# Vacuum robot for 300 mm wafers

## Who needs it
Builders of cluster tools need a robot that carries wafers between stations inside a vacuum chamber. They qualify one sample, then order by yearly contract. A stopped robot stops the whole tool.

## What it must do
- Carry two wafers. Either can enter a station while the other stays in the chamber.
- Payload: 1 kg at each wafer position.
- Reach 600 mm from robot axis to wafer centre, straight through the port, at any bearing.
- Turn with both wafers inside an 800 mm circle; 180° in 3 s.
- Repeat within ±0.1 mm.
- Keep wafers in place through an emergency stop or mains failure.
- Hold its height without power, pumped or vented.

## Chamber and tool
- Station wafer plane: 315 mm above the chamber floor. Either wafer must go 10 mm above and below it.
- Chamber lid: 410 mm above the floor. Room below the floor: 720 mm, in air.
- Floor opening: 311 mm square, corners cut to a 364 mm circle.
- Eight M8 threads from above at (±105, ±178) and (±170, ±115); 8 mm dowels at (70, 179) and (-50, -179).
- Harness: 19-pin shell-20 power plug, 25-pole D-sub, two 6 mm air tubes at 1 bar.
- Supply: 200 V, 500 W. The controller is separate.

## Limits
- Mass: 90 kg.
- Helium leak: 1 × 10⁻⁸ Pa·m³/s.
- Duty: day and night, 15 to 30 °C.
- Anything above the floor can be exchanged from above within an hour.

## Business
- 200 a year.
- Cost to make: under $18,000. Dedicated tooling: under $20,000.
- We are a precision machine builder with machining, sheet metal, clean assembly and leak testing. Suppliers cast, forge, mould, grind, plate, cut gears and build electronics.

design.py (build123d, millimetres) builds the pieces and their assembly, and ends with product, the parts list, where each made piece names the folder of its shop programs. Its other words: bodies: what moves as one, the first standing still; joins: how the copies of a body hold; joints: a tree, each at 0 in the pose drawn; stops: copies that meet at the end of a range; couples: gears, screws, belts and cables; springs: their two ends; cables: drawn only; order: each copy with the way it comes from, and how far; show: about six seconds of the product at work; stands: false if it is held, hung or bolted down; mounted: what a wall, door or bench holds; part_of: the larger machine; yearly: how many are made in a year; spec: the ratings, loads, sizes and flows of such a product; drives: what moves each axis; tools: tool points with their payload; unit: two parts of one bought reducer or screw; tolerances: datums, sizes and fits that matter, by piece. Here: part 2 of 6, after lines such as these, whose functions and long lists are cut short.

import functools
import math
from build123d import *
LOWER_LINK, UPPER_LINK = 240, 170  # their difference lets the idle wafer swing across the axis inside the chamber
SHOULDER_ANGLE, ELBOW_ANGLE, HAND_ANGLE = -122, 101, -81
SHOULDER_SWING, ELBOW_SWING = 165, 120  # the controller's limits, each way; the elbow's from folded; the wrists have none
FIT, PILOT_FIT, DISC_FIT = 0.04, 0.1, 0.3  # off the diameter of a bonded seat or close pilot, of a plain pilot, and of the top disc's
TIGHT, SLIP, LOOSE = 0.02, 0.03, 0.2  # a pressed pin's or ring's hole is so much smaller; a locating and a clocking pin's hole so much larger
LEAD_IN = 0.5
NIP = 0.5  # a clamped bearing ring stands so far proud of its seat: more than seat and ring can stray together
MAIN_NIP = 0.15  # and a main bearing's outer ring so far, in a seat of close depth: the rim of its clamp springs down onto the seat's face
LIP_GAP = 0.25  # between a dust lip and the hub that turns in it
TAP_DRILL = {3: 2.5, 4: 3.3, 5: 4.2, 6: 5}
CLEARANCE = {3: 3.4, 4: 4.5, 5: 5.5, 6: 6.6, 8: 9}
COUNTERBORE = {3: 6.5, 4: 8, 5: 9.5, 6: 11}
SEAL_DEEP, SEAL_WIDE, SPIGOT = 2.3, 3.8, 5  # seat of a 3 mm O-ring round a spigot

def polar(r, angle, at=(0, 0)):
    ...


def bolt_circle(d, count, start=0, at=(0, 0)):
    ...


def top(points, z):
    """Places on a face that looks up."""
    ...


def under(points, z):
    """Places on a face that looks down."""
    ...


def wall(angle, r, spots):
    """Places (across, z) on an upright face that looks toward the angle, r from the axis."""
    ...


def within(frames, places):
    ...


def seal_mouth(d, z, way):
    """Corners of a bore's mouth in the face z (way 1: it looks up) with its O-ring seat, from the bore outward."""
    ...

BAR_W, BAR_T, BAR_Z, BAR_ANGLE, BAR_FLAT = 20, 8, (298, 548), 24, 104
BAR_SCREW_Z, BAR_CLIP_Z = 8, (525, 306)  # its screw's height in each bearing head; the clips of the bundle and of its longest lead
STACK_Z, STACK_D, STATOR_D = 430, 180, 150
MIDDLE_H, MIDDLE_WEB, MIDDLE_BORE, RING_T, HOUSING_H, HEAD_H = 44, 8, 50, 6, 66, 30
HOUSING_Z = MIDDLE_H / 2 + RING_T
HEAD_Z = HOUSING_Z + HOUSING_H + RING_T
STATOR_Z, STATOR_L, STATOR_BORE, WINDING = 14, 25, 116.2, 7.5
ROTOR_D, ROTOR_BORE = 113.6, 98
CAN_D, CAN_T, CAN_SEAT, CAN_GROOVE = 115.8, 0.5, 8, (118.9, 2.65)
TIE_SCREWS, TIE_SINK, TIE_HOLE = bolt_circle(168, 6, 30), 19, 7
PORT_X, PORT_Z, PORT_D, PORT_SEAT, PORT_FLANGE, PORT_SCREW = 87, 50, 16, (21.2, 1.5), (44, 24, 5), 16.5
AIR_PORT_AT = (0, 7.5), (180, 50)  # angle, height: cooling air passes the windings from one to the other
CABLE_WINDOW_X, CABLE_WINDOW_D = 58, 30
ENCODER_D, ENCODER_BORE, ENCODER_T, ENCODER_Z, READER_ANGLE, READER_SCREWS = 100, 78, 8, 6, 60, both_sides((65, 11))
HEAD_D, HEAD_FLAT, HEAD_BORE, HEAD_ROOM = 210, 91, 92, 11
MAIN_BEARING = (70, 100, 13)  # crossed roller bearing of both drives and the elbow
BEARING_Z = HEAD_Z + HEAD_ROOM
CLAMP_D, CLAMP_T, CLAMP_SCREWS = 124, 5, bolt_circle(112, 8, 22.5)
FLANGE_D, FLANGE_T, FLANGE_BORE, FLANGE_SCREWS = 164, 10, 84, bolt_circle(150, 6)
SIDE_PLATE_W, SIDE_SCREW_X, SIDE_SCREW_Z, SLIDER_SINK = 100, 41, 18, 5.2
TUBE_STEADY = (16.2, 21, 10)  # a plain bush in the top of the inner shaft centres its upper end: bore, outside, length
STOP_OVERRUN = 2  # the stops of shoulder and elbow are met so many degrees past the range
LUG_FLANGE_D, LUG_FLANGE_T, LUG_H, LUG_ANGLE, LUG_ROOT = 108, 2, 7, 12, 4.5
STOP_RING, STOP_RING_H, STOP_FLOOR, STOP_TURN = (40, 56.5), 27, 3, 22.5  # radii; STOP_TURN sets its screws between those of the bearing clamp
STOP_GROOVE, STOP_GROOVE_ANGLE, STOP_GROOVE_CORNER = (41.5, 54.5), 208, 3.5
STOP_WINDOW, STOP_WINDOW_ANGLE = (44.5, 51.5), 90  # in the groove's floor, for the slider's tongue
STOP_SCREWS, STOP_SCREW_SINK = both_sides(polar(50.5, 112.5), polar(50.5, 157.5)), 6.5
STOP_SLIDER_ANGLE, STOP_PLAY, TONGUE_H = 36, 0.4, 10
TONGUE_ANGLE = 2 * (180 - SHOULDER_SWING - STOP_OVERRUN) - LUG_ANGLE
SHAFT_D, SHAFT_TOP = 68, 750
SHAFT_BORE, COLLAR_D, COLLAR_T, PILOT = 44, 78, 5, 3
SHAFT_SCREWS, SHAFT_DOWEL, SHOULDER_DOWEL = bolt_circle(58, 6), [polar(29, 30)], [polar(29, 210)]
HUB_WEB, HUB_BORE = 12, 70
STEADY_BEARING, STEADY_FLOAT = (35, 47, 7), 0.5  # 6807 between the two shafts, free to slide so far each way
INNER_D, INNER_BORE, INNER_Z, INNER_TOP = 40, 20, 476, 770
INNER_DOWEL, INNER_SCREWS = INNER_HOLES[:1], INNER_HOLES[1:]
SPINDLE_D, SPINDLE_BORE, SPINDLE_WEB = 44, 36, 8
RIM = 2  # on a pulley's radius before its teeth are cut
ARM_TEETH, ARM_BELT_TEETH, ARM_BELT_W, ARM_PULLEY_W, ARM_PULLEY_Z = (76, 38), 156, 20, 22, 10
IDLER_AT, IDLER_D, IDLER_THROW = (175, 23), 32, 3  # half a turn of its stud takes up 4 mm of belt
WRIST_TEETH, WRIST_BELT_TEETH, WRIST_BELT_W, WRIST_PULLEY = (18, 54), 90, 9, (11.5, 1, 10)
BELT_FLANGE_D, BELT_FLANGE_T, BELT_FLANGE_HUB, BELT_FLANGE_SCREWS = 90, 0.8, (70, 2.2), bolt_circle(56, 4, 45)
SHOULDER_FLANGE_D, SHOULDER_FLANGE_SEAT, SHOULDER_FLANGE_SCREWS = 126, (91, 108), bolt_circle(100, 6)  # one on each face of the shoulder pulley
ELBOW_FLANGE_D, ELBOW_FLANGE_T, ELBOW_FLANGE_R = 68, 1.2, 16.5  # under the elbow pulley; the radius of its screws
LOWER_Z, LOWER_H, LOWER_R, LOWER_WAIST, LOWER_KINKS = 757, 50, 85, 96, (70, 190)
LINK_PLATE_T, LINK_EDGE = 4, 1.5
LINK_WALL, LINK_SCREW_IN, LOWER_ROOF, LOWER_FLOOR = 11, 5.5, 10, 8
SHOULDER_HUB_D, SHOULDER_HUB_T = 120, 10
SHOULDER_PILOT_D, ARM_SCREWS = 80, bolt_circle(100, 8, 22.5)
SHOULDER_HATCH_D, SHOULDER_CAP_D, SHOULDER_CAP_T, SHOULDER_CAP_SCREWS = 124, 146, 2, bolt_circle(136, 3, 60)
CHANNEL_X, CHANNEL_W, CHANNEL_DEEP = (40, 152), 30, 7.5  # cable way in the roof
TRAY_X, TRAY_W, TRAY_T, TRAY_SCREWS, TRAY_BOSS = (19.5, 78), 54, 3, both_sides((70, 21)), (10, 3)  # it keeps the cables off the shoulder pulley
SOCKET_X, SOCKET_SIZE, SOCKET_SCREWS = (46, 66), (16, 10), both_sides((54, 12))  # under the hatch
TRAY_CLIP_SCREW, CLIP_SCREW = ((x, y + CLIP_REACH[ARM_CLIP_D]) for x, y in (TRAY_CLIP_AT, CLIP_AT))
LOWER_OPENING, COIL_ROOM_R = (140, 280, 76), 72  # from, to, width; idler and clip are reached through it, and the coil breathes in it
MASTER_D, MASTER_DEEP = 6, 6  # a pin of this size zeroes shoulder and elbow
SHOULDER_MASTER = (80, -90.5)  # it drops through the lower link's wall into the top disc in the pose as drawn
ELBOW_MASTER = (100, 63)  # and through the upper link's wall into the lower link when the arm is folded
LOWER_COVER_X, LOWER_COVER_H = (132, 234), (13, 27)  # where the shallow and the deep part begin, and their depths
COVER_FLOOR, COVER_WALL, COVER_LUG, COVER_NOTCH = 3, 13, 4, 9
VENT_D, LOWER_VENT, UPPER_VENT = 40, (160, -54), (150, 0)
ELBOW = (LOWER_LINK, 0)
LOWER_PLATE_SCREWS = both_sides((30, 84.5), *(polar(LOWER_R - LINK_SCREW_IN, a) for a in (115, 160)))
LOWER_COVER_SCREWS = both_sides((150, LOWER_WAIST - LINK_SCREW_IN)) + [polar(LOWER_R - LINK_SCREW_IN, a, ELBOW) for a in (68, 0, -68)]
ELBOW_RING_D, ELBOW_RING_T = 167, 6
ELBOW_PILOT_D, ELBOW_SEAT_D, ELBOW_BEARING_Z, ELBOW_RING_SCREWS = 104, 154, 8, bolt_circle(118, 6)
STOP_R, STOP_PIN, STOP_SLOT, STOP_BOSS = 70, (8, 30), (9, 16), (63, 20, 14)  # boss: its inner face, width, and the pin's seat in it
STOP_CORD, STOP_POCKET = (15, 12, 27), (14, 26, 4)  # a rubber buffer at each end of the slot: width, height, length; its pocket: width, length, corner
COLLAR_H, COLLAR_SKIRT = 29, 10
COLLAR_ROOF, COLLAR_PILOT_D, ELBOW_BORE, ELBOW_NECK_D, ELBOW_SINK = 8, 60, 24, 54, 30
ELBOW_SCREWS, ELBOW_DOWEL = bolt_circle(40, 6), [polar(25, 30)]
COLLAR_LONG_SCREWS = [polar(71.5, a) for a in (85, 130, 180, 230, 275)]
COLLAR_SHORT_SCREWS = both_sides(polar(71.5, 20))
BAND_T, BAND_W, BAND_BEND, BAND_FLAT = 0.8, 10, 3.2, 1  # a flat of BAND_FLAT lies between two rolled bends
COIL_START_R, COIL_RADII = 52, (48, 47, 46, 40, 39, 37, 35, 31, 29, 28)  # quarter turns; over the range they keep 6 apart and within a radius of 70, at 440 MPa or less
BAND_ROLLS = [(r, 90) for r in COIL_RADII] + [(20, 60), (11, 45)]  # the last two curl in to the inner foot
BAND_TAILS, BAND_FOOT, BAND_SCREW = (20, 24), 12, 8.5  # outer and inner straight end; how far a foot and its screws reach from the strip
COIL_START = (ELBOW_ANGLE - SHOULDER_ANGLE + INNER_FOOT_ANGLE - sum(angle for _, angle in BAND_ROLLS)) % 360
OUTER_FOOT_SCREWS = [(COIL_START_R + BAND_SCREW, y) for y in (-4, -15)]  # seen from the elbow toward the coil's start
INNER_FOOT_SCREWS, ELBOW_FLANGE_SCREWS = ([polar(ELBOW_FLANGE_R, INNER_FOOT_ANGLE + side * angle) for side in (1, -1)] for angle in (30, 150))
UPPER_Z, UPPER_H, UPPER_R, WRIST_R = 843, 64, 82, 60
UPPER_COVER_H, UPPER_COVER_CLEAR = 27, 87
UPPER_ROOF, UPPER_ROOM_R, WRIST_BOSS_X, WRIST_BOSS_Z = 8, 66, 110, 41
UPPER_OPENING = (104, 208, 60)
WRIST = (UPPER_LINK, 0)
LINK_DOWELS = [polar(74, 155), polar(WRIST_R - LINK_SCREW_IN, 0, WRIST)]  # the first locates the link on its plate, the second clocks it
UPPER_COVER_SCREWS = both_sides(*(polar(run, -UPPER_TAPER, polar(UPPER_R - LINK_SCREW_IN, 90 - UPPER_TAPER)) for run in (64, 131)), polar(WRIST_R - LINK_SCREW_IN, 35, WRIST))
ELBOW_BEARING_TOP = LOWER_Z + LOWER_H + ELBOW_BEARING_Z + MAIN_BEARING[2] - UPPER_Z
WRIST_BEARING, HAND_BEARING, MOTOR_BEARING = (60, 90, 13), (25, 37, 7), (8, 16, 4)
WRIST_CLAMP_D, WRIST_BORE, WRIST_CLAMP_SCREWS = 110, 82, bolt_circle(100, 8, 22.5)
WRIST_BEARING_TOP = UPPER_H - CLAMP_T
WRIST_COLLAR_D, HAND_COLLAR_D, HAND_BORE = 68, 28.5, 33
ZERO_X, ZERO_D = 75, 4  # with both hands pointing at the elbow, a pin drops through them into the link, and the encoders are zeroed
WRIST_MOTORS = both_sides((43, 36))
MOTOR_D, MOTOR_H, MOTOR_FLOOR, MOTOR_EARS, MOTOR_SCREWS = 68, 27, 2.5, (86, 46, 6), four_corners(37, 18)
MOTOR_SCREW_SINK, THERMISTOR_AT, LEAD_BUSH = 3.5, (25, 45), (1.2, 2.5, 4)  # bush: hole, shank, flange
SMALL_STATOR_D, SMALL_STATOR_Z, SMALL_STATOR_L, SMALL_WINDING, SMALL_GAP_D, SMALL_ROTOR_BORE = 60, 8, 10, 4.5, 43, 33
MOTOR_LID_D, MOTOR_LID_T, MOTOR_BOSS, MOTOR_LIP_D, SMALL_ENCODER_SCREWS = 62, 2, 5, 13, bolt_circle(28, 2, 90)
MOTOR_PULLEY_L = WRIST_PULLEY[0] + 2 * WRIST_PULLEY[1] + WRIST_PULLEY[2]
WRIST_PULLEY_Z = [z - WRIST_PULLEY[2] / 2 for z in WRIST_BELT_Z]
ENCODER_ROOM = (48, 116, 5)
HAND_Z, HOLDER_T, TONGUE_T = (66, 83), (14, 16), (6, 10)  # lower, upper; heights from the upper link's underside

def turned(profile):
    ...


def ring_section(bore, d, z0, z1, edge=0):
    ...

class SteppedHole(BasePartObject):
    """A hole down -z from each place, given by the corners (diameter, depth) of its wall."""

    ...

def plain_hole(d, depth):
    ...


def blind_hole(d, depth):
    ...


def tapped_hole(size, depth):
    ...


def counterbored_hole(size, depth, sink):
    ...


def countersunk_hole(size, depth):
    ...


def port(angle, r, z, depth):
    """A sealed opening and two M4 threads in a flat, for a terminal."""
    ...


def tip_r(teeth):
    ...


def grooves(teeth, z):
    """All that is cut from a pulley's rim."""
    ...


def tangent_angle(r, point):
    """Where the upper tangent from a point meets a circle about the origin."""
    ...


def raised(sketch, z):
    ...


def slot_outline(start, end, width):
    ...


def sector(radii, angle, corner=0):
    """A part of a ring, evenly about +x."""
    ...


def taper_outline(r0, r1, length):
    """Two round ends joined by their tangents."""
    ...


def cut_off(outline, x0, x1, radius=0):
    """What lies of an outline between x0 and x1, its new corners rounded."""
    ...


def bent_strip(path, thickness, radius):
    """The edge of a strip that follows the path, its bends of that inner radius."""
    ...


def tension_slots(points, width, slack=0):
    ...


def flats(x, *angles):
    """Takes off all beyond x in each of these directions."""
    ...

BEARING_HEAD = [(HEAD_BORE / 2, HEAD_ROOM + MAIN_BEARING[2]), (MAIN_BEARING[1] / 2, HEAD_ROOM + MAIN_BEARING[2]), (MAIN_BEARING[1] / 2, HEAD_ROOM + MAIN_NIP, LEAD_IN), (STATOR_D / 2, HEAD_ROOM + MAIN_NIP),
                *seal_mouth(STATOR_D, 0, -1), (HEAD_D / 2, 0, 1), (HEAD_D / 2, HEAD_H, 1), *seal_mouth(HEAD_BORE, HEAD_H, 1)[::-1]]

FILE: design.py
def make_bearing_head():
    with BuildPart() as head:
        revolve(turned(BEARING_HEAD), Axis.Z)
        flats(HEAD_FLAT, 90, -90)
        flats(BAR_FLAT, BAR_ANGLE, -BAR_ANGLE)
        with Locations(*(wall(side * BAR_ANGLE, BAR_FLAT, [(0, BAR_SCREW_Z)])[0] for side in (1, -1))):
            tapped_hole(5, 9.5)
        with Locations(*top(TIE_SCREWS, HEAD_H)):
            counterbored_hole(6, HEAD_H, TIE_SINK)
        with Locations(*top(FLANGE_SCREWS, HEAD_H)):
            tapped_hole(5, 12)
        with Locations(*under(CLAMP_SCREWS, HEAD_ROOM + MAIN_NIP)):
            tapped_hole(4, 8.5)
        with Locations(*(p for angle in (90, -90) for p in wall(angle, HEAD_FLAT, [(SIDE_SCREW_X, SIDE_SCREW_Z), (-SIDE_SCREW_X, SIDE_SCREW_Z)]))):
            tapped_hole(6, 15)
    return head.part


BAR_SCREWS = [(0, STACK_Z + side * (HEAD_Z + BAR_SCREW_Z)) for side in (1, -1)]


def make_cable_bar():
    """It spans both bearing heads, and carries the moving end of a cable loop; z = 0 is the floor."""
    with BuildPart() as bar:
        with BuildSketch(Plane.XY.offset(BAR_Z[0])):
            Rectangle(BAR_T, BAR_W)
        extrude(amount=BAR_Z[1] - BAR_Z[0])
        for d, spots in ((CLEARANCE[5], BAR_SCREWS), (5, [(0, z) for z in BAR_CLIP_Z])):
            with Locations(*wall(0, BAR_T / 2, spots)):
                plain_hole(d, BAR_T)
    return bar.part


BEARING_CLAMP, WRIST_LIP_R = ring_section(HEAD_BORE, CLAMP_D, 0, CLAMP_T, LEAD_IN), WRIST_COLLAR_D / 2 + LIP_GAP
WRIST_CLAMP = [(WRIST_LIP_R, 1), (WRIST_BORE / 2, 1), (WRIST_BORE / 2, 0), (WRIST_CLAMP_D / 2, 0, 0.3), (WRIST_CLAMP_D / 2, CLAMP_T, 0.3), (WRIST_LIP_R, CLAMP_T, 0.3)]


def clamp_ring(profile, screws):
    with BuildPart() as clamp:
        revolve(turned(profile), Axis.Z)
        with Locations(*top(screws, CLAMP_T)):
            countersunk_hole(4, CLAMP_T)
    return clamp.part


def make_bearing_clamp():
    with BuildPart() as clamp:
        add(clamp_ring(BEARING_CLAMP, CLAMP_SCREWS))
        with Locations(*within(Rot(0, 0, STOP_TURN), top(STOP_SCREWS, CLAMP_T))):
            plain_hole(5, CLAMP_T)
    return clamp.part


STOP_DEEP = STOP_RING_H - STOP_FLOOR
SHOULDER_STOP_RING = ring_section(2 * STOP_RING[0], 2 * STOP_RING[1], 0, STOP_RING_H, 0.3)


def stop_groove():
    return sector(STOP_GROOVE, STOP_GROOVE_ANGLE, STOP_GROOVE_CORNER)


def stop_window():
    return sector(STOP_WINDOW, STOP_WINDOW_ANGLE, STOP_GROOVE_CORNER - 0.5)


def make_shoulder_stop():
    """It hangs under the upper drive's bearing clamp, which closes its groove at z = 0."""
    with BuildPart() as stop:
        revolve(turned(SHOULDER_STOP_RING), Axis.Z)
        extrude(stop_groove(), STOP_DEEP, dir=(0, 0, 1), mode=Mode.SUBTRACT)
        extrude(stop_window(), STOP_RING_H, dir=(0, 0, 1), mode=Mode.SUBTRACT)
        with Locations(*top(STOP_SCREWS, STOP_RING_H)):
            counterbored_hole(5, STOP_RING_H, STOP_SCREW_SINK)
    return stop.part


def slider_outline(radii, angle):
    return sector((radii[0] + STOP_PLAY, radii[1] - STOP_PLAY), angle, 1)


def make_stop_slider():
    """It moves only when the arm overruns its range."""
    with BuildPart() as slider:
        extrude(raised(slider_outline(STOP_GROOVE, STOP_SLIDER_ANGLE), STOP_PLAY), STOP_DEEP - STOP_PLAY, dir=(0, 0, 1))
        extrude(raised(slider_outline(STOP_WINDOW, TONGUE_ANGLE), STOP_DEEP), TONGUE_H, dir=(0, 0, 1))
    return slider.part


def make_wrist_clamp():
    """Its lip covers the bearing, so that the link breathes through its vent and not toward the wafer."""
    return clamp_ring(WRIST_CLAMP, WRIST_CLAMP_SCREWS)


STATOR_RIM = STATOR_D / 2 - 2.5
MOTOR_HOUSING = [*seal_mouth(STATOR_D, 0, -1), (STACK_D / 2, 0, LEAD_IN), (STACK_D / 2, HOUSING_H, LEAD_IN), *seal_mouth(STATOR_D, HOUSING_H, 1)[::-1],
                 (STATOR_D / 2, STATOR_Z), (STATOR_RIM, STATOR_Z), (STATOR_RIM, STATOR_Z - 4), (STATOR_D / 2, STATOR_Z - 4)]


AIR_PORTS = [wall(angle, PORT_X, [(0, z)])[0] for angle, z in AIR_PORT_AT]


def make_motor_housing():
    """The stator's room stays at air pressure; the can alone parts it from the vacuum."""
    with BuildPart() as housing:
        revolve(turned(MOTOR_HOUSING), Axis.Z)
        flats(PORT_X, 0, 180)
        port(0, PORT_X, PORT_Z, PORT_X - STATOR_D / 2 + 2)
        with Locations(*AIR_PORTS):
            SteppedHole((5, 0), (5, 6), (TAP_DRILL[5], 6), (TAP_DRILL[5], PORT_X - STATOR_D / 2 + 1))
        with Locations(*top(TIE_SCREWS, HOUSING_H)):
            plain_hole(TIE_HOLE, HOUSING_H)
    return housing.part


RING_SPIGOT_R, CAN_SEAT_R = (STATOR_D - FIT) / 2, CAN_D / 2 + 0.1
END_RING = [(CAN_SEAT_R, -SPIGOT, 1), (RING_SPIGOT_R, -SPIGOT, LEAD_IN), (RING_SPIGOT_R, 0), (STACK_D / 2, 0, LEAD_IN), (STACK_D / 2, RING_T, LEAD_IN), (RING_SPIGOT_R, RING_T),
            (RING_SPIGOT_R, RING_T + SPIGOT, LEAD_IN), (CAN_D / 2 - CAN_T, RING_T + SPIGOT), (CAN_D / 2 - CAN_T, CAN_SEAT), (CAN_SEAT_R, CAN_SEAT)]
READER_SEAT = Pos(0, 0, RING_T + SPIGOT) * Rot(0, 0, -READER_ANGLE)


def make_end_ring():
    with BuildPart() as ring:
        revolve(turned(END_RING), Axis.Z)
        revolve(turned(ring_section(CAN_D, CAN_GROOVE[0], 0, CAN_GROOVE[1])), Axis.Z, mode=Mode.SUBTRACT)
        with Locations(*top(TIE_SCREWS, RING_T)):
            plain_hole(CLEARANCE[6], RING_T)
        with Locations(*within(READER_SEAT, top(READER_SCREWS, 0))):
            tapped_hole(3, 7.5)
    return ring.part


CAN_L = HOUSING_H + 2 * CAN_SEAT - 0.6
CAN = [(CAN_D / 2 - CAN_T, 0), (CAN_D / 2 - 0.25, 0), (CAN_D / 2, 0.8), (CAN_D / 2, CAN_L - 0.8), (CAN_D / 2 - 0.25, CAN_L), (CAN_D / 2 - CAN_T, CAN_L)]


def make_can():
    """The vacuum wall in the motor's air gap; its ends taper to pass the O-rings."""
    with BuildPart() as can:
        revolve(turned(CAN), Axis.Z)
    return can.part


MIDDLE_HOUSING = [(MIDDLE_BORE / 2, -MIDDLE_WEB / 2), (STATOR_D / 2, -MIDDLE_WEB / 2), *seal_mouth(STATOR_D, -MIDDLE_H / 2, -1), (STACK_D / 2, -MIDDLE_H / 2, LEAD_IN),
                  (STACK_D / 2, MIDDLE_H / 2, LEAD_IN), *seal_mouth(STATOR_D, MIDDLE_H / 2, 1)[::-1], (STATOR_D / 2, MIDDLE_WEB / 2), (MIDDLE_BORE / 2, MIDDLE_WEB / 2)]


def make_middle_housing():
    with BuildPart() as housing:
        revolve(turned(MIDDLE_HOUSING), Axis.Z)
        flats(PORT_X, 0)
        with Locations((CABLE_WINDOW_X, 0, MIDDLE_WEB / 2)):
            plain_hole(CABLE_WINDOW_D, MIDDLE_WEB)
        port(0, PORT_X, 0, PORT_X - CABLE_WINDOW_X - 8)
        with Locations(*top(TIE_SCREWS, MIDDLE_H / 2), *under(TIE_SCREWS, -MIDDLE_H / 2)):
            tapped_hole(6, 13)
    return housing.part


# ======== Shafts; z = 0 on hubs, outer shaft and spindle is the inner side of their bearing

ROTOR_Z = (HOUSING_Z + STATOR_Z - 2 - BEARING_Z, HOUSING_Z + STATOR_Z + STATOR_L + 2 - BEARING_Z)
RING_Z, RECESS_R = ENCODER_Z - BEARING_Z, (MAIN_BEARING[0] + FIT) / 2
LUG_FOOT, LUG_TURN, LUG_CORE_D = ROTOR_Z[1] + LUG_FLANGE_T, 180 - STOP_TURN - SHOULDER_ANGLE, COLLAR_D + 1  # in the middle of the range the lug lies opposite the slider
ROTOR_HUB = [(HUB_BORE / 2, RING_Z), ((ENCODER_BORE - FIT) / 2, RING_Z, LEAD_IN), ((ENCODER_BORE - FIT) / 2, RING_Z + ENCODER_T), (ENCODER_BORE / 2 + 3, RING_Z + ENCODER_T),
             (ENCODER_BORE / 2 + 3, ROTOR_Z[0]), ((ROTOR_BORE - FIT) / 2, ROTOR_Z[0], LEAD_IN), ((ROTOR_BORE - FIT) / 2, ROTOR_Z[1]), (LUG_FLANGE_D / 2, ROTOR_Z[1]), (LUG_FLANGE_D / 2, LUG_FOOT + LUG_H, LEAD_IN),
             (COLLAR_D / 2, LUG_FOOT + LUG_H), (COLLAR_D / 2, 0), (RECESS_R, 0, LEAD_IN), (RECESS_R, -PILOT - NIP), (SPINDLE_D / 2 + 1, -PILOT - NIP),
             (SPINDLE_D / 2 + 1, -HUB_WEB), (HUB_BORE / 2, -HUB_WEB)]


def lug_outline():
    """What stays of the hub's flange above its foot."""
    with BuildSketch() as sketch:
        Circle(LUG_CORE_D / 2)
        add(sector((HUB_BORE / 2, LUG_FLANGE_D / 2 + 1), LUG_ANGLE))
        fillet(sketch.vertices().filter_by(lambda v: v.X > 0).group_by(Axis.X)[0], LUG_ROOT)
    return Rot(0, 0, LUG_TURN) * sketch.sketch


def make_rotor_hub():
    with BuildPart() as hub:
        revolve(turned(ROTOR_HUB), Axis.Z)
        with BuildSketch(Plane.XY.offset(LUG_FOOT)):
            Circle(LUG_FLANGE_D)
            add(lug_outline(), mode=Mode.SUBTRACT)
        extrude(amount=LUG_H, mode=Mode.SUBTRACT)
        for d, points in ((CLEARANCE[5], SHAFT_SCREWS), (4 + LOOSE, SHAFT_DOWEL)):
            with Locations(*top(points, 0)):
                plain_hole(d, HUB_WEB)
    return hub.part


JOURNAL_R = (MAIN_BEARING[0] - 0.01) / 2
JOURNAL = [(JOURNAL_R, -PILOT, LEAD_IN), (JOURNAL_R, MAIN_BEARING[2]), (COLLAR_D / 2, MAIN_BEARING[2]), (COLLAR_D / 2, MAIN_BEARING[2] + COLLAR_T, LEAD_IN)]
COLLAR_TOP = MAIN_BEARING[2] + COLLAR_T
SHAFT_L, STEADY_SEAT, STEADY_SEAT_R = SHAFT_TOP - STACK_Z - BEARING_Z, STEADY_BEARING[2] + 2 * STEADY_FLOAT, (STEADY_BEARING[1] + SLIP) / 2
OUTER_SHAFT = [(SHAFT_BORE / 2, -PILOT, LEAD_IN), *JOURNAL, ((SHAFT_D - PILOT_FIT) / 2, COLLAR_TOP), ((SHAFT_D - PILOT_FIT) / 2, SHAFT_L, LEAD_IN), (STEADY_SEAT_R, SHAFT_L, LEAD_IN),
               (STEADY_SEAT_R, SHAFT_L - STEADY_SEAT), (SHAFT_BORE / 2, SHAFT_L - STEADY_SEAT)]


def make_outer_shaft():
    with BuildPart() as shaft:
        revolve(turned(OUTER_SHAFT), Axis.Z)
        with Locations(*top(SHAFT_SCREWS, SHAFT_L), *under(SHAFT_SCREWS, -PILOT)):
            tapped_hole(5, 12.5)
        with Locations(*top(SHOULDER_DOWEL, SHAFT_L), *under(SHAFT_DOWEL, -PILOT)):
            blind_hole(4 - TIGHT, 8)
    return shaft.part


SPINDLE_SEAT = STACK_Z - BEARING_Z - INNER_Z
SPINDLE_END, INNER_PILOT_R = SPINDLE_SEAT - 4, (STEADY_BEARING[0] + FIT) / 2
INNER_SPINDLE = [(INNER_BORE / 2, SPINDLE_SEAT), (INNER_PILOT_R, SPINDLE_SEAT), (INNER_PILOT_R, SPINDLE_END, LEAD_IN), (SPINDLE_D / 2, SPINDLE_END, LEAD_IN), (SPINDLE_D / 2, -PILOT), *JOURNAL,
                 (SPINDLE_BORE / 2, COLLAR_TOP, 1), (SPINDLE_BORE / 2, SPINDLE_SEAT + SPINDLE_WEB), (INNER_BORE / 2, SPINDLE_SEAT + SPINDLE_WEB)]


def make_inner_spindle():
    """The lower part of the inner shaft, which is too long for the lathe in one"""
    with BuildPart() as spindle:
        revolve(turned(INNER_SPINDLE), Axis.Z)
        with Locations(*top(SHAFT_SCREWS, COLLAR_TOP)):
            SteppedHole((CLEARANCE[5], 0), (CLEARANCE[5], 8), (5, 8), (5, COLLAR_TOP + PILOT))
        with Locations(*top(SHAFT_DOWEL, COLLAR_TOP)):
            plain_hole(4 - TIGHT, COLLAR_TOP + PILOT)
        for d, points in ((CLEARANCE[4], INNER_SCREWS), (3 + LOOSE, INNER_DOWEL)):
            with Locations(*under(points, SPINDLE_SEAT)):
                plain_hole(d, SPINDLE_WEB)
    return spindle.part


INNER_L, INNER_SHOULDER, INNER_END_R = INNER_TOP - INNER_Z, SHAFT_TOP - STEADY_SEAT + STEADY_FLOAT - INNER_Z, (STEADY_BEARING[0] + 0.01) / 2
INNER_SHAFT = [(INNER_BORE / 2, 0, LEAD_IN), (INNER_END_R, 0, LEAD_IN), (INNER_END_R, 6), (INNER_D / 2, 6), (INNER_D / 2, INNER_SHOULDER), (INNER_END_R, INNER_SHOULDER),
               (INNER_END_R, INNER_L, LEAD_IN), (TUBE_STEADY[1] / 2, INNER_L, 0.3), (TUBE_STEADY[1] / 2, INNER_L - TUBE_STEADY[2]), (INNER_BORE / 2, INNER_L - TUBE_STEADY[2])]


def make_inner_shaft():
    with BuildPart() as shaft:
        revolve(turned(INNER_SHAFT), Axis.Z)
        with Locations(*top(INNER_SCREWS, INNER_L), *under(INNER_SCREWS, 0)):
            tapped_hole(4, 10.5)
        with Locations(*top(INNER_DOWEL, INNER_L), *under(INNER_DOWEL, 0)):
            blind_hole(3 - TIGHT, 7)
    return shaft.part


# ======== Lower link

def lower_outline(inset=0, radius=0):
    """Round ends, and three straight runs a side; radius rounds the kinks."""
    r, (near, far) = LOWER_R - inset, ((x, LOWER_WAIST - inset) for x in LOWER_KINKS)
    start, end = polar(r, tangent_angle(r, near)), polar(r, 180 - tangent_angle(r, (LOWER_LINK - far[0], far[1])), ELBOW)
    side = [start, near, far, end]
    with BuildSketch() as sketch:
        with BuildLine():
            for run in (side, [(x, -y) for x, y in side]):
                FilletPolyline(*run, radius=radius) if radius else Polyline(*run)
            ThreePointArc(start, (-r, 0), (start[0], -start[1]))
            ThreePointArc(end, (LOWER_LINK + r, 0), (end[0], -end[1]))
        make_face()
    return sketch.sketch


def lower_room(play=0):
    return lower_outline(LINK_WALL + play, 40)


SHOULDER_SEAT, NEST_R = SHAFT_TOP - LOWER_Z, STEADY_BEARING[1] / 2 - 2
SHOULDER_HUB = [(SHAFT_D / 2, -SHOULDER_HUB_T, LEAD_IN), (SHOULDER_HUB_D / 2, -SHOULDER_HUB_T, LEAD_IN), (SHOULDER_HUB_D / 2, 0, LEAD_IN), ((SHOULDER_PILOT_D - PILOT_FIT) / 2, 0),
                ((SHOULDER_PILOT_D - PILOT_FIT) / 2, LOWER_FLOOR, LEAD_IN), (NEST_R, LOWER_FLOOR, LEAD_IN), (NEST_R, SHOULDER_SEAT), (SHAFT_D / 2, SHOULDER_SEAT)]


def make_shoulder_hub():
    with BuildPart() as hub:
        revolve(turned(SHOULDER_HUB), Axis.Z)
        with Locations(*top(SHAFT_SCREWS, LOWER_FLOOR)):
            counterbored_hole(5, LOWER_FLOOR - SHOULDER_SEAT, 5.5)
        with Locations(*top(SHOULDER_DOWEL, LOWER_FLOOR)):
            plain_hole(4 + LOOSE, LOWER_FLOOR - SHOULDER_SEAT)
        with Locations(*top(ARM_SCREWS, 0)):
            plain_hole(5, SHOULDER_HUB_T)
    return hub.part


def lead_in_bore(d, depth):
    SteppedHole((d + 2 * LEAD_IN, 0), (d, LEAD_IN), (d, depth))


COIL_FRAME = Pos(*ELBOW) * Rot(0, 0, COIL_START)


def plate_opening():
    """It leaves a ledge for the coil's outer foot."""
    with BuildSketch() as sketch:
        add(slot_outline(*LOWER_OPENING))
        with Locations(ELBOW):
            Circle(COIL_ROOM_R)
        with Locations(COIL_FRAME * Pos(COIL_START_R + BAND_T + BAND_BEND, BAND_FLAT + 2)):
            Rectangle(LOWER_LINK, LOWER_LINK, align=(Align.MIN, Align.MAX), mode=Mode.SUBTRACT)
        fillet(sketch.vertices().filter_by(lambda v: v.Y < 0 and v.X < LOWER_LINK), 7)
    return sketch.sketch


def make_lower_link_plate():
    with BuildPart() as plate:
        extrude(lower_outline(), LINK_PLATE_T, dir=(0, 0, 1))
        extrude(lower_room(0.1), LOWER_FLOOR, dir=(0, 0, 1))
        chamfer(plate.edges().group_by(Axis.Z)[-1], LEAD_IN)
        extrude(plate_opening(), LOWER_FLOOR, dir=(0, 0, 1), mode=Mode.SUBTRACT)
        with Locations(*under([(0, 0)], 0)):
            lead_in_bore(SHOULDER_PILOT_D, LOWER_FLOOR)
        with Locations(*top(ARM_SCREWS, LOWER_FLOOR)):
            countersunk_hole(5, LOWER_FLOOR)
        with Locations(*under(LOWER_PLATE_SCREWS, 0)):
            countersunk_hole(4, LINK_PLATE_T)
        with Locations(*under(LOWER_COVER_SCREWS, 0)):
            plain_hole(CLEARANCE[4], LINK_PLATE_T)
        with Locations(*under([SHOULDER_MASTER], 0)):
            plain_hole(CLEARANCE[MASTER_D], LINK_PLATE_T)
        with Locations(*within(COIL_FRAME, top(OUTER_FOOT_SCREWS, LOWER_FLOOR))):
            plain_hole(3, LOWER_FLOOR)
    return plate.part


LOWER_CEILING = LOWER_H - LOWER_ROOF
TRAY_Z = LOWER_CEILING - TRAY_BOSS[1]


def lower_ceiling():
    """It leaves two bosses for the tray."""
    with BuildSketch() as sketch:
        add(lower_room())
        with Locations(*TRAY_SCREWS):
            Circle(TRAY_BOSS[0] / 2, mode=Mode.SUBTRACT)
    return sketch.sketch


def cable_channel():
    return slot_outline(*CHANNEL_X, CHANNEL_W)


def make_lower_link():
    with BuildPart() as link:
        extrude(raised(lower_outline(), LINK_PLATE_T), LOWER_H - LINK_PLATE_T, dir=(0, 0, 1))
        chamfer(link.edges().group_by(Axis.Z)[-1], LINK_EDGE)
        for room, z in ((lower_room(), TRAY_Z), (lower_ceiling(), LOWER_CEILING)):
            extrude(room, z, dir=(0, 0, 1), mode=Mode.SUBTRACT)
        extrude(cable_channel(), LOWER_CEILING + CHANNEL_DEEP, mode=Mode.SUBTRACT)
        for at, d in (((0, 0), SHOULDER_HATCH_D), (ELBOW, ELBOW_PILOT_D)):
            with Locations(*top([at], LOWER_H)):
                lead_in_bore(d, LOWER_ROOF)
        with Locations(*under(LOWER_PLATE_SCREWS + LOWER_COVER_SCREWS, LINK_PLATE_T)):
            tapped_hole(4, 9.5)
        with Locations(*under(TRAY_SCREWS, TRAY_Z)):
            tapped_hole(4, 8.5)
        with Locations(*top(SHOULDER_CAP_SCREWS, LOWER_H)):
            tapped_hole(3, 5.5)
        with Locations(*within(Pos(*ELBOW), top(ELBOW_RING_SCREWS, LOWER_H))):
            plain_hole(CLEARANCE[5], LOWER_ROOF)
        with Locations(*top([(IDLER_AT[0] + IDLER_THROW, IDLER_AT[1]), CLIP_SCREW], LOWER_H)):
            plain_hole(5, LOWER_ROOF)
        with Locations(*top([SHOULDER_MASTER], LOWER_H)):
            plain_hole(MASTER_D + SLIP, LOWER_H)
        with Locations(*within(Pos(*ELBOW) * Rot(0, 0, 180), top([ELBOW_MASTER], LOWER_H))):
            blind_hole(MASTER_D + SLIP, MASTER_DEEP)
    return link.part


def notches(points, middle):
    """Open screw pockets, each running out through the nearest side; middle: the ends of the link's centre line."""
    with BuildSketch() as sketch:
        for x, y in points:
            outward = math.degrees(math.atan2(y, x - min(max(x, middle[0]), middle[1])))
            with Locations(Pos(x, y) * Rot(0, 0, outward) * Pos(COVER_NOTCH / 2, 0)):
                SlotCenterToCenter(COVER_NOTCH, COVER_NOTCH)
    return sketch.sketch


LINK_END = LOWER_LINK + LOWER_R + 1


def lower_cover_outline(step):
    return cut_off(lower_outline(), LOWER_COVER_X[step], LINK_END)


def lower_cover_room():
    return cut_off(lower_outline(COVER_WALL, 40), LOWER_COVER_X[0] + COVER_FLOOR, LINK_END, 10)


COIL_FLOOR = COVER_FLOOR - LOWER_COVER_H[0]


def make_lower_link_cover():
    """The cables' coil hangs clear of its floor, and stays on the arm when it comes off."""
    with BuildPart() as cover:
        for step, depth in enumerate(LOWER_COVER_H):
            extrude(lower_cover_outline(step), depth, dir=(0, 0, -1))
        extrude(lower_cover_room(), -COIL_FLOOR, dir=(0, 0, -1), mode=Mode.SUBTRACT)
        extrude(raised(notches(LOWER_COVER_SCREWS, (0, LOWER_LINK)), -COVER_LUG), LOWER_COVER_H[1], dir=(0, 0, -1), mode=Mode.SUBTRACT)
        with Locations(*top(LOWER_COVER_SCREWS, 0)):
            plain_hole(CLEARANCE[4], COVER_LUG)
        with Locations(*top([LOWER_VENT], 0)):
            plain_hole(VENT_D, LOWER_COVER_H[0])
    return cover.part


def make_shoulder_cap():
    with BuildPart() as cap:
        with BuildSketch():
            Circle(SHOULDER_CAP_D / 2)
            with Locations(*SHOULDER_CAP_SCREWS):
                Circle(CLEARANCE[3] / 2, mode=Mode.SUBTRACT)
        extrude(amount=SHOULDER_CAP_T)
    return cap.part


def tray_outline():
    with BuildSketch() as sketch:
        with Locations((sum(TRAY_X) / 2, 0)):
            RectangleRounded(TRAY_X[1] - TRAY_X[0], TRAY_W, 4)
    return sketch.sketch


TRAY_HOLES = ((CLEARANCE[4], TRAY_SCREWS), (COUNTERBORE[5], SHAFT_SCREWS[:1]))  # one of the hub's screws passes it


def make_cable_tray():
    with BuildPart() as tray:
        extrude(tray_outline(), TRAY_T)
        for d, points in (*TRAY_HOLES, (3, SOCKET_SCREWS), (5, [TRAY_CLIP_SCREW])):
            with Locations(*top(points, TRAY_T)):
                plain_hole(d, TRAY_T)
    return tray.part


def toothed(profile, teeth, width):
    """A turned pulley whose teeth run from z = 0, where a chamfer leads the belt on, to its width."""
    tip = tip_r(teeth)
    with BuildPart() as pulley:
        revolve(turned(profile), Axis.Z)
        extrude(grooves(teeth, 0), width, mode=Mode.SUBTRACT)
        revolve(turned([(tip - 2 * LEAD_IN, -LEAD_IN), (tip + LEAD_IN, -LEAD_IN), (tip + LEAD_IN, 2 * LEAD_IN)]), Axis.Z, mode=Mode.SUBTRACT)
    return pulley.part


ARM_RIM_R = [tip_r(teeth) + RIM for teeth in ARM_TEETH]

PULLEY_SEAT, PULLEY_WEB, PULLEY_NEST = INNER_TOP - LOWER_Z - ARM_PULLEY_Z, 10, (NEST_R - 0.3, -8)
HUB_SCREW_WINDOWS = bolt_circle(2 * SHAFT_SCREWS[0][0], len(SHAFT_SCREWS), SHOULDER_ANGLE)
FLANGE_SEAT, (RIM_BORE_R, RIM_SEAT_R) = BELT_FLANGE_HUB[1], (d / 2 for d in SHOULDER_FLANGE_SEAT)
SHOULDER_PULLEY = [(INNER_BORE / 2, PULLEY_SEAT), (INNER_PILOT_R, PULLEY_SEAT), (INNER_PILOT_R, PULLEY_NEST[1], 1), (*PULLEY_NEST, LEAD_IN), (PULLEY_NEST[0], 0), (ARM_RIM_R[0], 0),
                   (ARM_RIM_R[0], ARM_PULLEY_W), (RIM_SEAT_R, ARM_PULLEY_W, 0.3), (RIM_SEAT_R, ARM_PULLEY_W - FLANGE_SEAT), (RIM_BORE_R, ARM_PULLEY_W - FLANGE_SEAT), (RIM_BORE_R, PULLEY_WEB),
                   (INNER_BORE / 2, PULLEY_WEB, LEAD_IN)]
SHOULDER_FLANGE = [(RIM_BORE_R + LEAD_IN, -BELT_FLANGE_T), (SHOULDER_FLANGE_D / 2, -BELT_FLANGE_T), (SHOULDER_FLANGE_D / 2, 0, 0.3), (RIM_SEAT_R - PILOT_FIT / 2, 0),
                   (RIM_SEAT_R - PILOT_FIT / 2, FLANGE_SEAT, 0.3), (RIM_BORE_R + LEAD_IN, FLANGE_SEAT)]


def make_shoulder_pulley():
    """Off the robot its spigot rests in the shoulder hub, so that the arm comes and goes with its belt set; the hub's screws pass its web."""
    with BuildPart() as pulley:
        add(toothed(SHOULDER_PULLEY, ARM_TEETH[0], ARM_PULLEY_W))
        for d, points in ((CLEARANCE[4], INNER_SCREWS), (3 + LOOSE, INNER_DOWEL), (COUNTERBORE[6], HUB_SCREW_WINDOWS)):
            with Locations(*top(points, PULLEY_WEB)):
                plain_hole(d, PULLEY_WEB)
        revolve(turned(ring_section(*SHOULDER_FLANGE_SEAT, 0, FLANGE_SEAT)), Axis.Z, mode=Mode.SUBTRACT)
        with Locations(*top(SHOULDER_FLANGE_SCREWS, ARM_PULLEY_W - FLANGE_SEAT), *under(SHOULDER_FLANGE_SCREWS, FLANGE_SEAT)):
            tapped_hole(3, 6.5)
    return pulley.part


def belt_flange(profile, screws):
    with BuildPart() as flange:
        revolve(turned(profile), Axis.Z)
        with Locations(*under(screws, -BELT_FLANGE_T)):
            countersunk_hole(3, BELT_FLANGE_T + FLANGE_SEAT)
    return flange.part


def make_shoulder_flange():
    """The pair guides the elbow's belt; the lower goes on after it."""
    return belt_flange(SHOULDER_FLANGE, SHOULDER_FLANGE_SCREWS)


# ======== Elbow

ELBOW_RING_H = ELBOW_BEARING_Z + MAIN_BEARING[2] - MAIN_NIP
ELBOW_RING = [(HEAD_BORE / 2, -PILOT, LEAD_IN), ((ELBOW_PILOT_D - PILOT_FIT) / 2, -PILOT, LEAD_IN), ((ELBOW_PILOT_D - PILOT_FIT) / 2, 0), (ELBOW_RING_D / 2, 0, LEAD_IN), (ELBOW_RING_D / 2, ELBOW_RING_T, LEAD_IN),
              (ELBOW_SEAT_D / 2, ELBOW_RING_T), (ELBOW_SEAT_D / 2, ELBOW_RING_H, LEAD_IN), (MAIN_BEARING[1] / 2, ELBOW_RING_H, LEAD_IN), (MAIN_BEARING[1] / 2, ELBOW_BEARING_Z), (HEAD_BORE / 2, ELBOW_BEARING_Z)]


CORD_R = STOP_R + (STOP_SLOT[0] - STOP_POCKET[0]) / 2  # slot and pockets share their outer wall
POCKET_ANGLE = math.degrees(STOP_POCKET[1] / CORD_R)
SLOT_END = 180 - ELBOW_SWING - STOP_OVERRUN - math.degrees(STOP_PIN[0] / 2 / STOP_R) - POCKET_ANGLE / 2
STOP_POCKETS = [Rot(0, 0, side * SLOT_END) for side in (1, -1)]


def arc_strip(r, width, angle, corner=0):
    return sector((r - width / 2, r + width / 2), angle, corner)


def stop_pocket():
    return arc_strip(CORD_R, STOP_POCKET[0], POCKET_ANGLE, STOP_POCKET[2])


def stop_slot():
    with BuildSketch() as sketch:
        add(arc_strip(STOP_R, STOP_SLOT[0], 360 - 2 * SLOT_END), rotation=180)
        with Locations(*STOP_POCKETS):
            add(stop_pocket())
    return sketch.sketch


def make_elbow_ring():
    with BuildPart() as ring:
        revolve(turned(ELBOW_RING), Axis.Z)
        extrude(raised(stop_slot(), ELBOW_RING_H), STOP_SLOT[1], dir=(0, 0, -1), mode=Mode.SUBTRACT)
        with Locations(*top(CLAMP_SCREWS, ELBOW_RING_H)):
            tapped_hole(4, 8.5)
        with Locations(*under(ELBOW_RING_SCREWS, 0)):
            tapped_hole(5, 11.5)
    return ring.part


ELBOW_SHOULDER = LOWER_H + ELBOW_BEARING_Z - ARM_PULLEY_Z
ELBOW_PULLEY_L = ELBOW_SHOULDER + MAIN_BEARING[2] + PILOT
ELBOW_PULLEY = [(ELBOW_BORE / 2, 0, 1), (ARM_RIM_R[1], 0), (ARM_RIM_R[1], ARM_PULLEY_W), (ELBOW_NECK_D / 2, ARM_PULLEY_W), (ELBOW_NECK_D / 2, ELBOW_SHOULDER - 6),
                (COLLAR_D / 2, ELBOW_SHOULDER - 6), (COLLAR_D / 2, ELBOW_SHOULDER), (JOURNAL_R, ELBOW_SHOULDER), (JOURNAL_R, ELBOW_PULLEY_L, LEAD_IN), (ELBOW_BORE / 2, ELBOW_PULLEY_L, LEAD_IN)]


def make_elbow_pulley():
    with BuildPart() as pulley:
        add(toothed(ELBOW_PULLEY, ARM_TEETH[1], ARM_PULLEY_W))
        with Locations(*under(ELBOW_SCREWS, 0)):
            counterbored_hole(5, ELBOW_PULLEY_L, ELBOW_SINK)
        with Locations(*top(ELBOW_DOWEL, ELBOW_PULLEY_L)):
            blind_hole(4 - TIGHT, 8)
        with Locations(*under(ELBOW_FLANGE_SCREWS + INNER_FOOT_SCREWS, 0)):
            tapped_hole(3, 8)
    return pulley.part


def elbow_flange_outline():
    with BuildSketch() as sketch:
        Circle(ELBOW_FLANGE_D / 2)
        Circle(ELBOW_BORE / 2, mode=Mode.SUBTRACT)
        with Locations(*ELBOW_FLANGE_SCREWS, *INNER_FOOT_SCREWS):
            Circle(CLEARANCE[3] / 2, mode=Mode.SUBTRACT)
    return sketch.sketch


def make_elbow_flange():
    """It carries the belt at the elbow pulley, and the coil's inner foot lies under it."""
    with BuildPart() as flange:
        extrude(elbow_flange_outline(), ELBOW_FLANGE_T)
    return flange.part


BAND_TOP = LOWER_FLOOR - BAND_BEND  # both feet lie between the plate's top and the elbow flange
BAND_Z = BAND_TOP - BAND_W / 2


def along_band(roll, share=0):
    """A place on the strip's middle, that share of the way round one of its rolled bends: y points along it, x outward."""
    place = Pos(COIL_START_R, 0)
    for k, (r, angle) in enumerate(BAND_ROLLS[:roll + 1]):
        place *= Pos(-r, BAND_FLAT) * Rot(0, 0, angle * (share if k == roll else 1)) * Pos(r, 0)
    return place


BAND_FEET = [(Pos(COIL_START_R, 0) * Rot(0, 0, 180), BAND_TAILS[0] - BAND_FLAT), (along_band(len(BAND_ROLLS) - 1, 1) * Pos(0, BAND_FLAT), BAND_TAILS[1] - BAND_FLAT)]  # where each begins, and its length
BAND_SCREWS = [OUTER_FOOT_SCREWS, [tuple((Rot(0, 0, ELBOW_ANGLE - SHOULDER_ANGLE - COIL_START) * Pos(*at)).position)[:2] for at in INNER_FOOT_SCREWS]]
FOOT_PATH = [(0, BAND_TOP - BAND_W), (0, LOWER_FLOOR + BAND_T / 2), (-BAND_FOOT, LOWER_FLOOR + BAND_T / 2)]


def make_coil_band():
    """Its outer foot is screwed to the link's plate and its inner one to the elbow pulley; x points from the elbow at its start."""
    with BuildPart() as band:
        for k, (r, angle) in enumerate(BAND_ROLLS):
            section = along_band(k) * turned([(side * BAND_T / 2, z) for side, z in ((-1, BAND_TOP - BAND_W), (1, BAND_TOP - BAND_W), (1, BAND_TOP), (-1, BAND_TOP))])
            revolve(section, Axis((along_band(k) * Pos(-r, 0)).position, (0, 0, 1)), angle)
        with Locations(*(along_band(k) * Pos(0, -BAND_FLAT / 2, BAND_Z) for k in range(len(BAND_ROLLS))), BAND_FEET[1][0] * Pos(0, -BAND_FLAT / 2, BAND_Z)):
            Box(BAND_T, BAND_FLAT, BAND_W)
        for (place, length), screws in zip(BAND_FEET, BAND_SCREWS):
            extrude(place * (Plane.XZ * bent_strip(FOOT_PATH, BAND_T, BAND_BEND)), length, dir=(place * Pos(0, 1)).position - place.position)
            with Locations(*top(screws, LOWER_FLOOR + BAND_T)):
                plain_hole(CLEARANCE[3], BAND_T)
    return band.part


COLLAR_SEAT, SKIRT_R = ELBOW_BEARING_TOP + PILOT + NIP, ELBOW_SEAT_D / 2 + 1
ELBOW_COLLAR = [(ELBOW_BORE / 2, COLLAR_SEAT), (RECESS_R, COLLAR_SEAT), (RECESS_R, ELBOW_BEARING_TOP, LEAD_IN), (SKIRT_R, ELBOW_BEARING_TOP), (SKIRT_R, -COLLAR_H, LEAD_IN),
                (LOWER_R, -COLLAR_H, LEAD_IN), (LOWER_R, COLLAR_SKIRT - COLLAR_H), (UPPER_R, 0), ((COLLAR_PILOT_D - PILOT_FIT) / 2, 0), ((COLLAR_PILOT_D - PILOT_FIT) / 2, PILOT, LEAD_IN), (ELBOW_BORE / 2, PILOT, 1)]


def clamp_room():
    """It leaves a boss for the stop pin."""
    with BuildSketch() as sketch:
        Circle(SKIRT_R)
        with Locations((STOP_BOSS[0], 0)):
            Rectangle(SKIRT_R, STOP_BOSS[1], align=(Align.MIN, Align.CENTER), mode=Mode.SUBTRACT)
        fillet(sketch.vertices().group_by(Axis.X)[-1], 7)
        fillet(sketch.vertices().group_by(Axis.X)[0], 2)
        Circle(COLLAR_D / 2, mode=Mode.SUBTRACT)
    return sketch.sketch


def make_elbow_collar():
    with BuildPart() as collar:
        revolve(turned(ELBOW_COLLAR), Axis.Z)
        revolve(turned(ring_section(COLLAR_D, 2 * SKIRT_R, -COLLAR_H, -STOP_BOSS[2])), Axis.Z, mode=Mode.SUBTRACT)
        extrude(raised(clamp_room(), -COLLAR_ROOF), COLLAR_H, dir=(0, 0, -1), mode=Mode.SUBTRACT)
        for d, points in ((5, ELBOW_SCREWS), (4 + LOOSE, ELBOW_DOWEL)):
            with Locations(*under(points, COLLAR_SEAT)):
                plain_hole(d, PILOT - COLLAR_SEAT)
        with Locations(*under(COLLAR_LONG_SCREWS + COLLAR_SHORT_SCREWS, -COLLAR_ROOF)):
            countersunk_hole(4, COLLAR_ROOF)
        with Locations(*under([(STOP_R, 0)], -STOP_BOSS[2])):
            plain_hole(STOP_PIN[0] - TIGHT, STOP_BOSS[2])
    return collar.part


# ======== Upper link

UPPER_CEILING = UPPER_H - UPPER_ROOF
MOTOR_FIXINGS = [(x + u, y + v) for x, y in WRIST_MOTORS for u, v in MOTOR_SCREWS]


def upper_outline(inset=0):
    return taper_outline(UPPER_R - inset, WRIST_R - inset, UPPER_LINK)


def upper_room():
    """Wider where the motors and their ears hang."""
    x, y = WRIST_MOTORS[0]
    with BuildSketch() as sketch:
        add(taper_outline(UPPER_ROOM_R, WRIST_R - LINK_WALL, UPPER_LINK))
        with Locations((x, 0)):
            RectangleRounded(MOTOR_EARS[0] + 8, 2 * y + MOTOR_EARS[1] + 4, 9)
        with Locations(*WRIST_MOTORS):
            Circle(MOTOR_D / 2 + 2)
    return sketch.sketch


def motor_room():
    return cut_off(upper_room(), -UPPER_R, WRIST_BOSS_X, 9)


def encoder_room():
    with BuildSketch() as sketch:
        with Locations((WRIST_MOTORS[0][0], 0)):
            RectangleRounded(*ENCODER_ROOM[:2], 12)
        add(slot_outline(-20, WRIST_MOTORS[0][0], 22))
    return sketch.sketch


def make_upper_link():
    with BuildPart() as link:
        extrude(raised(upper_outline(), LINK_PLATE_T), UPPER_H - LINK_PLATE_T, dir=(0, 0, 1))
        chamfer(link.edges().group_by(Axis.Z)[-1], LINK_EDGE)
        for room, z in ((upper_room(), WRIST_BOSS_Z), (motor_room(), UPPER_CEILING), (encoder_room(), UPPER_CEILING + ENCODER_ROOM[2])):
            extrude(room, z, dir=(0, 0, 1), mode=Mode.SUBTRACT)
        with Locations(*top([WRIST], UPPER_H)):
            floor, seat = CLAMP_T + NIP, CLAMP_T + WRIST_BEARING[2]
            SteppedHole((WRIST_CLAMP_D + PILOT_FIT, 0), (WRIST_CLAMP_D + PILOT_FIT, floor), (WRIST_BEARING[1] + 2 * LEAD_IN, floor), (WRIST_BEARING[1], floor + LEAD_IN),
                        (WRIST_BEARING[1], seat), (WRIST_BORE, seat), (WRIST_BORE, UPPER_H - WRIST_BOSS_Z))
        with Locations(*within(Pos(*WRIST), top(WRIST_CLAMP_SCREWS, WRIST_BEARING_TOP - NIP))):
            tapped_hole(4, 8.5)
        with Locations(*under(COLLAR_LONG_SCREWS + UPPER_COVER_SCREWS, LINK_PLATE_T)):
            tapped_hole(4, 9.5)
        for width, depth in ((COUNTERBORE[3], MOTOR_SCREW_SINK), (CLEARANCE[3], UPPER_ROOF)):  # the belts are tensioned from outside
            extrude(raised(tension_slots(MOTOR_FIXINGS, width), UPPER_H), depth, dir=(0, 0, -1), mode=Mode.SUBTRACT)
        with Locations(*top([(UPPER_LINK - ZERO_X, 0)], UPPER_H)):
            blind_hole(ZERO_D + SLIP, 5)
        with Locations(*top([ELBOW_MASTER], UPPER_H)):
            plain_hole(MASTER_D + SLIP, UPPER_H)
        with Locations(*under(LINK_DOWELS, LINK_PLATE_T)):
            blind_hole(4 - TIGHT, 8)
    return link.part


def make_upper_link_plate():
    with BuildPart() as plate:
        extrude(upper_outline(), LINK_PLATE_T, dir=(0, 0, 1))
        extrude(slot_outline(*UPPER_OPENING), LINK_PLATE_T, mode=Mode.SUBTRACT)
        for d, points in ((COLLAR_PILOT_D, [(0, 0)]), (CLEARANCE[4], COLLAR_LONG_SCREWS + UPPER_COVER_SCREWS), (4, COLLAR_SHORT_SCREWS),
                          (4 + SLIP, LINK_DOWELS[:1]), (4 + LOOSE, LINK_DOWELS[1:]), (CLEARANCE[MASTER_D], [ELBOW_MASTER])):
            with Locations(*top(points, LINK_PLATE_T)):
                plain_hole(d, LINK_PLATE_T)
    return plate.part


def upper_cover_outline(inset, clear, radius):
    """The link's outline, less the room of the collar."""
    with BuildSketch() as sketch:
        add(upper_outline(inset))
        Circle(UPPER_COVER_CLEAR + clear, mode=Mode.SUBTRACT)
        fillet(sketch.vertices().group_by(Axis.X)[0], radius)
    return sketch.sketch


def upper_cover_room():
    return upper_cover_outline(COVER_WALL, COVER_FLOOR, 9)


def make_upper_link_cover():
    with BuildPart() as cover:
        extrude(upper_cover_outline(1, 0, 2), UPPER_COVER_H, dir=(0, 0, -1))
        extrude(upper_cover_room(), UPPER_COVER_H - COVER_FLOOR, dir=(0, 0, -1), mode=Mode.SUBTRACT)
        extrude(raised(notches(UPPER_COVER_SCREWS, (0, UPPER_LINK)), -COVER_LUG), UPPER_COVER_H, dir=(0, 0, -1), mode=Mode.SUBTRACT)
        with Locations(*top(UPPER_COVER_SCREWS, 0)):
            plain_hole(CLEARANCE[4], COVER_LUG)
        for d, at in ((VENT_D, UPPER_VENT), (CLEARANCE[MASTER_D], ELBOW_MASTER)):
            with Locations(*top([at], 0)):
                plain_hole(d, UPPER_COVER_H)
    return cover.part


# ======== Wrist motors; z = 0 is the underside of the housing

SMALL_RIM_D, MOTOR_BOSS_D, MOTOR_SEAT_R, LEAD_NOTCH = SMALL_STATOR_D - 3, 22, (MOTOR_BEARING[1] - TIGHT / 2) / 2, (8, 9)


def motor_ears():
    with BuildSketch() as sketch:
        Circle(MOTOR_D / 2)
        RectangleRounded(*MOTOR_EARS[:2], 4)
        fillet([v for v in sketch.vertices() if abs(math.hypot(v.X, v.Y) - MOTOR_D / 2) < 0.001 and v.Y], 7)
    return sketch.sketch


def lead_notch():
    return slot_outline(-MOTOR_EARS[0] / 2 - LEAD_NOTCH[0], -SMALL_STATOR_D / 2 + LEAD_NOTCH[0], LEAD_NOTCH[0])


def make_wrist_motor_housing():
    with BuildPart() as housing:
        revolve(turned([(MOTOR_LIP_D / 2, 0), (MOTOR_D / 2, 0), (MOTOR_D / 2, MOTOR_H), (MOTOR_LIP_D / 2, MOTOR_H)]), Axis.Z)
        extrude(raised(motor_ears(), MOTOR_H), MOTOR_EARS[2], dir=(0, 0, -1))
        revolve(turned([(0, 0), (MOTOR_LIP_D / 2, 0), (MOTOR_LIP_D / 2, MOTOR_BOSS - MOTOR_BEARING[2]), (MOTOR_SEAT_R, MOTOR_BOSS - MOTOR_BEARING[2]), (MOTOR_SEAT_R, MOTOR_BOSS),
                        (MOTOR_BOSS_D / 2, MOTOR_BOSS), (MOTOR_BOSS_D / 2, MOTOR_FLOOR), (SMALL_RIM_D / 2, MOTOR_FLOOR), (SMALL_RIM_D / 2, SMALL_STATOR_Z), (SMALL_STATOR_D / 2, SMALL_STATOR_Z),
                        (SMALL_STATOR_D / 2, MOTOR_H - MOTOR_LID_T), (MOTOR_LID_D / 2, MOTOR_H - MOTOR_LID_T), (MOTOR_LID_D / 2, MOTOR_H), (0, MOTOR_H)]), Axis.Z, mode=Mode.SUBTRACT)
        with Locations(*top(MOTOR_SCREWS, MOTOR_H)):
            plain_hole(3, MOTOR_EARS[2])
        extrude(raised(lead_notch(), MOTOR_H), LEAD_NOTCH[1], dir=(0, 0, -1), mode=Mode.SUBTRACT)
    return housing.part


LID_BOSS_R, LID_BEARING_Z, LID_SEAT_R = 19, MOTOR_H - MOTOR_BOSS, (MOTOR_BEARING[1] + SLIP) / 2
WRIST_MOTOR_LID = [(LID_SEAT_R, LID_BEARING_Z, 0.3), (LID_BOSS_R, LID_BEARING_Z, LEAD_IN), (LID_BOSS_R, MOTOR_H - MOTOR_LID_T), ((MOTOR_LID_D - FIT) / 2, MOTOR_H - MOTOR_LID_T, 0.3),
                   ((MOTOR_LID_D - FIT) / 2, MOTOR_H), (LID_SEAT_R, MOTOR_H)]


def make_wrist_motor_lid():
    """Its bearing slides in it, under a wave washer."""
    with BuildPart() as lid:
        revolve(turned(WRIST_MOTOR_LID), Axis.Z)
        with Locations(*top(SMALL_ENCODER_SCREWS, MOTOR_H)):
            plain_hole(3, MOTOR_BOSS)
        with Locations(*top([polar(*THERMISTOR_AT)], MOTOR_H)):
            plain_hole(LEAD_BUSH[1], MOTOR_LID_T)
    return lid.part


SMALL_ROTOR_Z = (SMALL_STATOR_Z - 2, SMALL_STATOR_Z + SMALL_STATOR_L + 2)
PIN_R, PIN_COLLAR_R, DRUM_R, SHAFT_FLAT = (MOTOR_BEARING[0] + 0.005) / 2, 5.25, (SMALL_ROTOR_BORE - FIT) / 2, 0.5
WRIST_MOTOR_SHAFT = [(0, -MOTOR_PULLEY_L), (PIN_R, -MOTOR_PULLEY_L, LEAD_IN), (PIN_R, MOTOR_BOSS), (PIN_COLLAR_R, MOTOR_BOSS), (PIN_COLLAR_R, SMALL_ROTOR_Z[0]), (DRUM_R, SMALL_ROTOR_Z[0], LEAD_IN),
                     (DRUM_R, SMALL_ROTOR_Z[1]), (DRUM_R + 1, SMALL_ROTOR_Z[1]), (DRUM_R + 1, SMALL_ROTOR_Z[1] + 1), (PIN_COLLAR_R, SMALL_ROTOR_Z[1] + 1), (PIN_COLLAR_R, LID_BEARING_Z),
                     (PIN_R, LID_BEARING_Z), (PIN_R, MOTOR_H - LEAD_IN, 0.3), (0, MOTOR_H - LEAD_IN)]


def shaft_flat(d, z0, z1):
    with Locations((d / 2 - SHAFT_FLAT, 0, (z0 + z1) / 2)):
        Box(d, d, z1 - z0, align=(Align.MIN, Align.CENTER, Align.CENTER), mode=Mode.SUBTRACT)


def make_wrist_motor_shaft():
    with BuildPart() as shaft:
        revolve(turned(WRIST_MOTOR_SHAFT), Axis.Z)
        shaft_flat(MOTOR_BEARING[0], -MOTOR_PULLEY_L, -1)
    return shaft.part


# ======== Wrists and hands

WRIST_SHOULDER = WRIST_BEARING_TOP - WRIST_BEARING[2] - WRIST_PULLEY_Z[0]
WRIST_PULLEY_W = WRIST_PULLEY[2]
WRIST_PULLEY_L = (WRIST_SHOULDER + WRIST_BEARING[2] + PILOT, HAND_Z[1] + PILOT - WRIST_PULLEY_Z[1])
WRIST_RIM_R, WRIST_JOURNAL_R, HAND_JOURNAL_R = tip_r(WRIST_TEETH[1]) + RIM, (WRIST_BEARING[0] - 0.01) / 2, (HAND_BEARING[0] - 0.01) / 2
HAND_SEAT_D, HAND_SLIDE_D, HAND_FLOAT_R = HAND_BEARING[1] - TIGHT, HAND_BEARING[1] + SLIP, HAND_BEARING[1] / 2 + 0.5
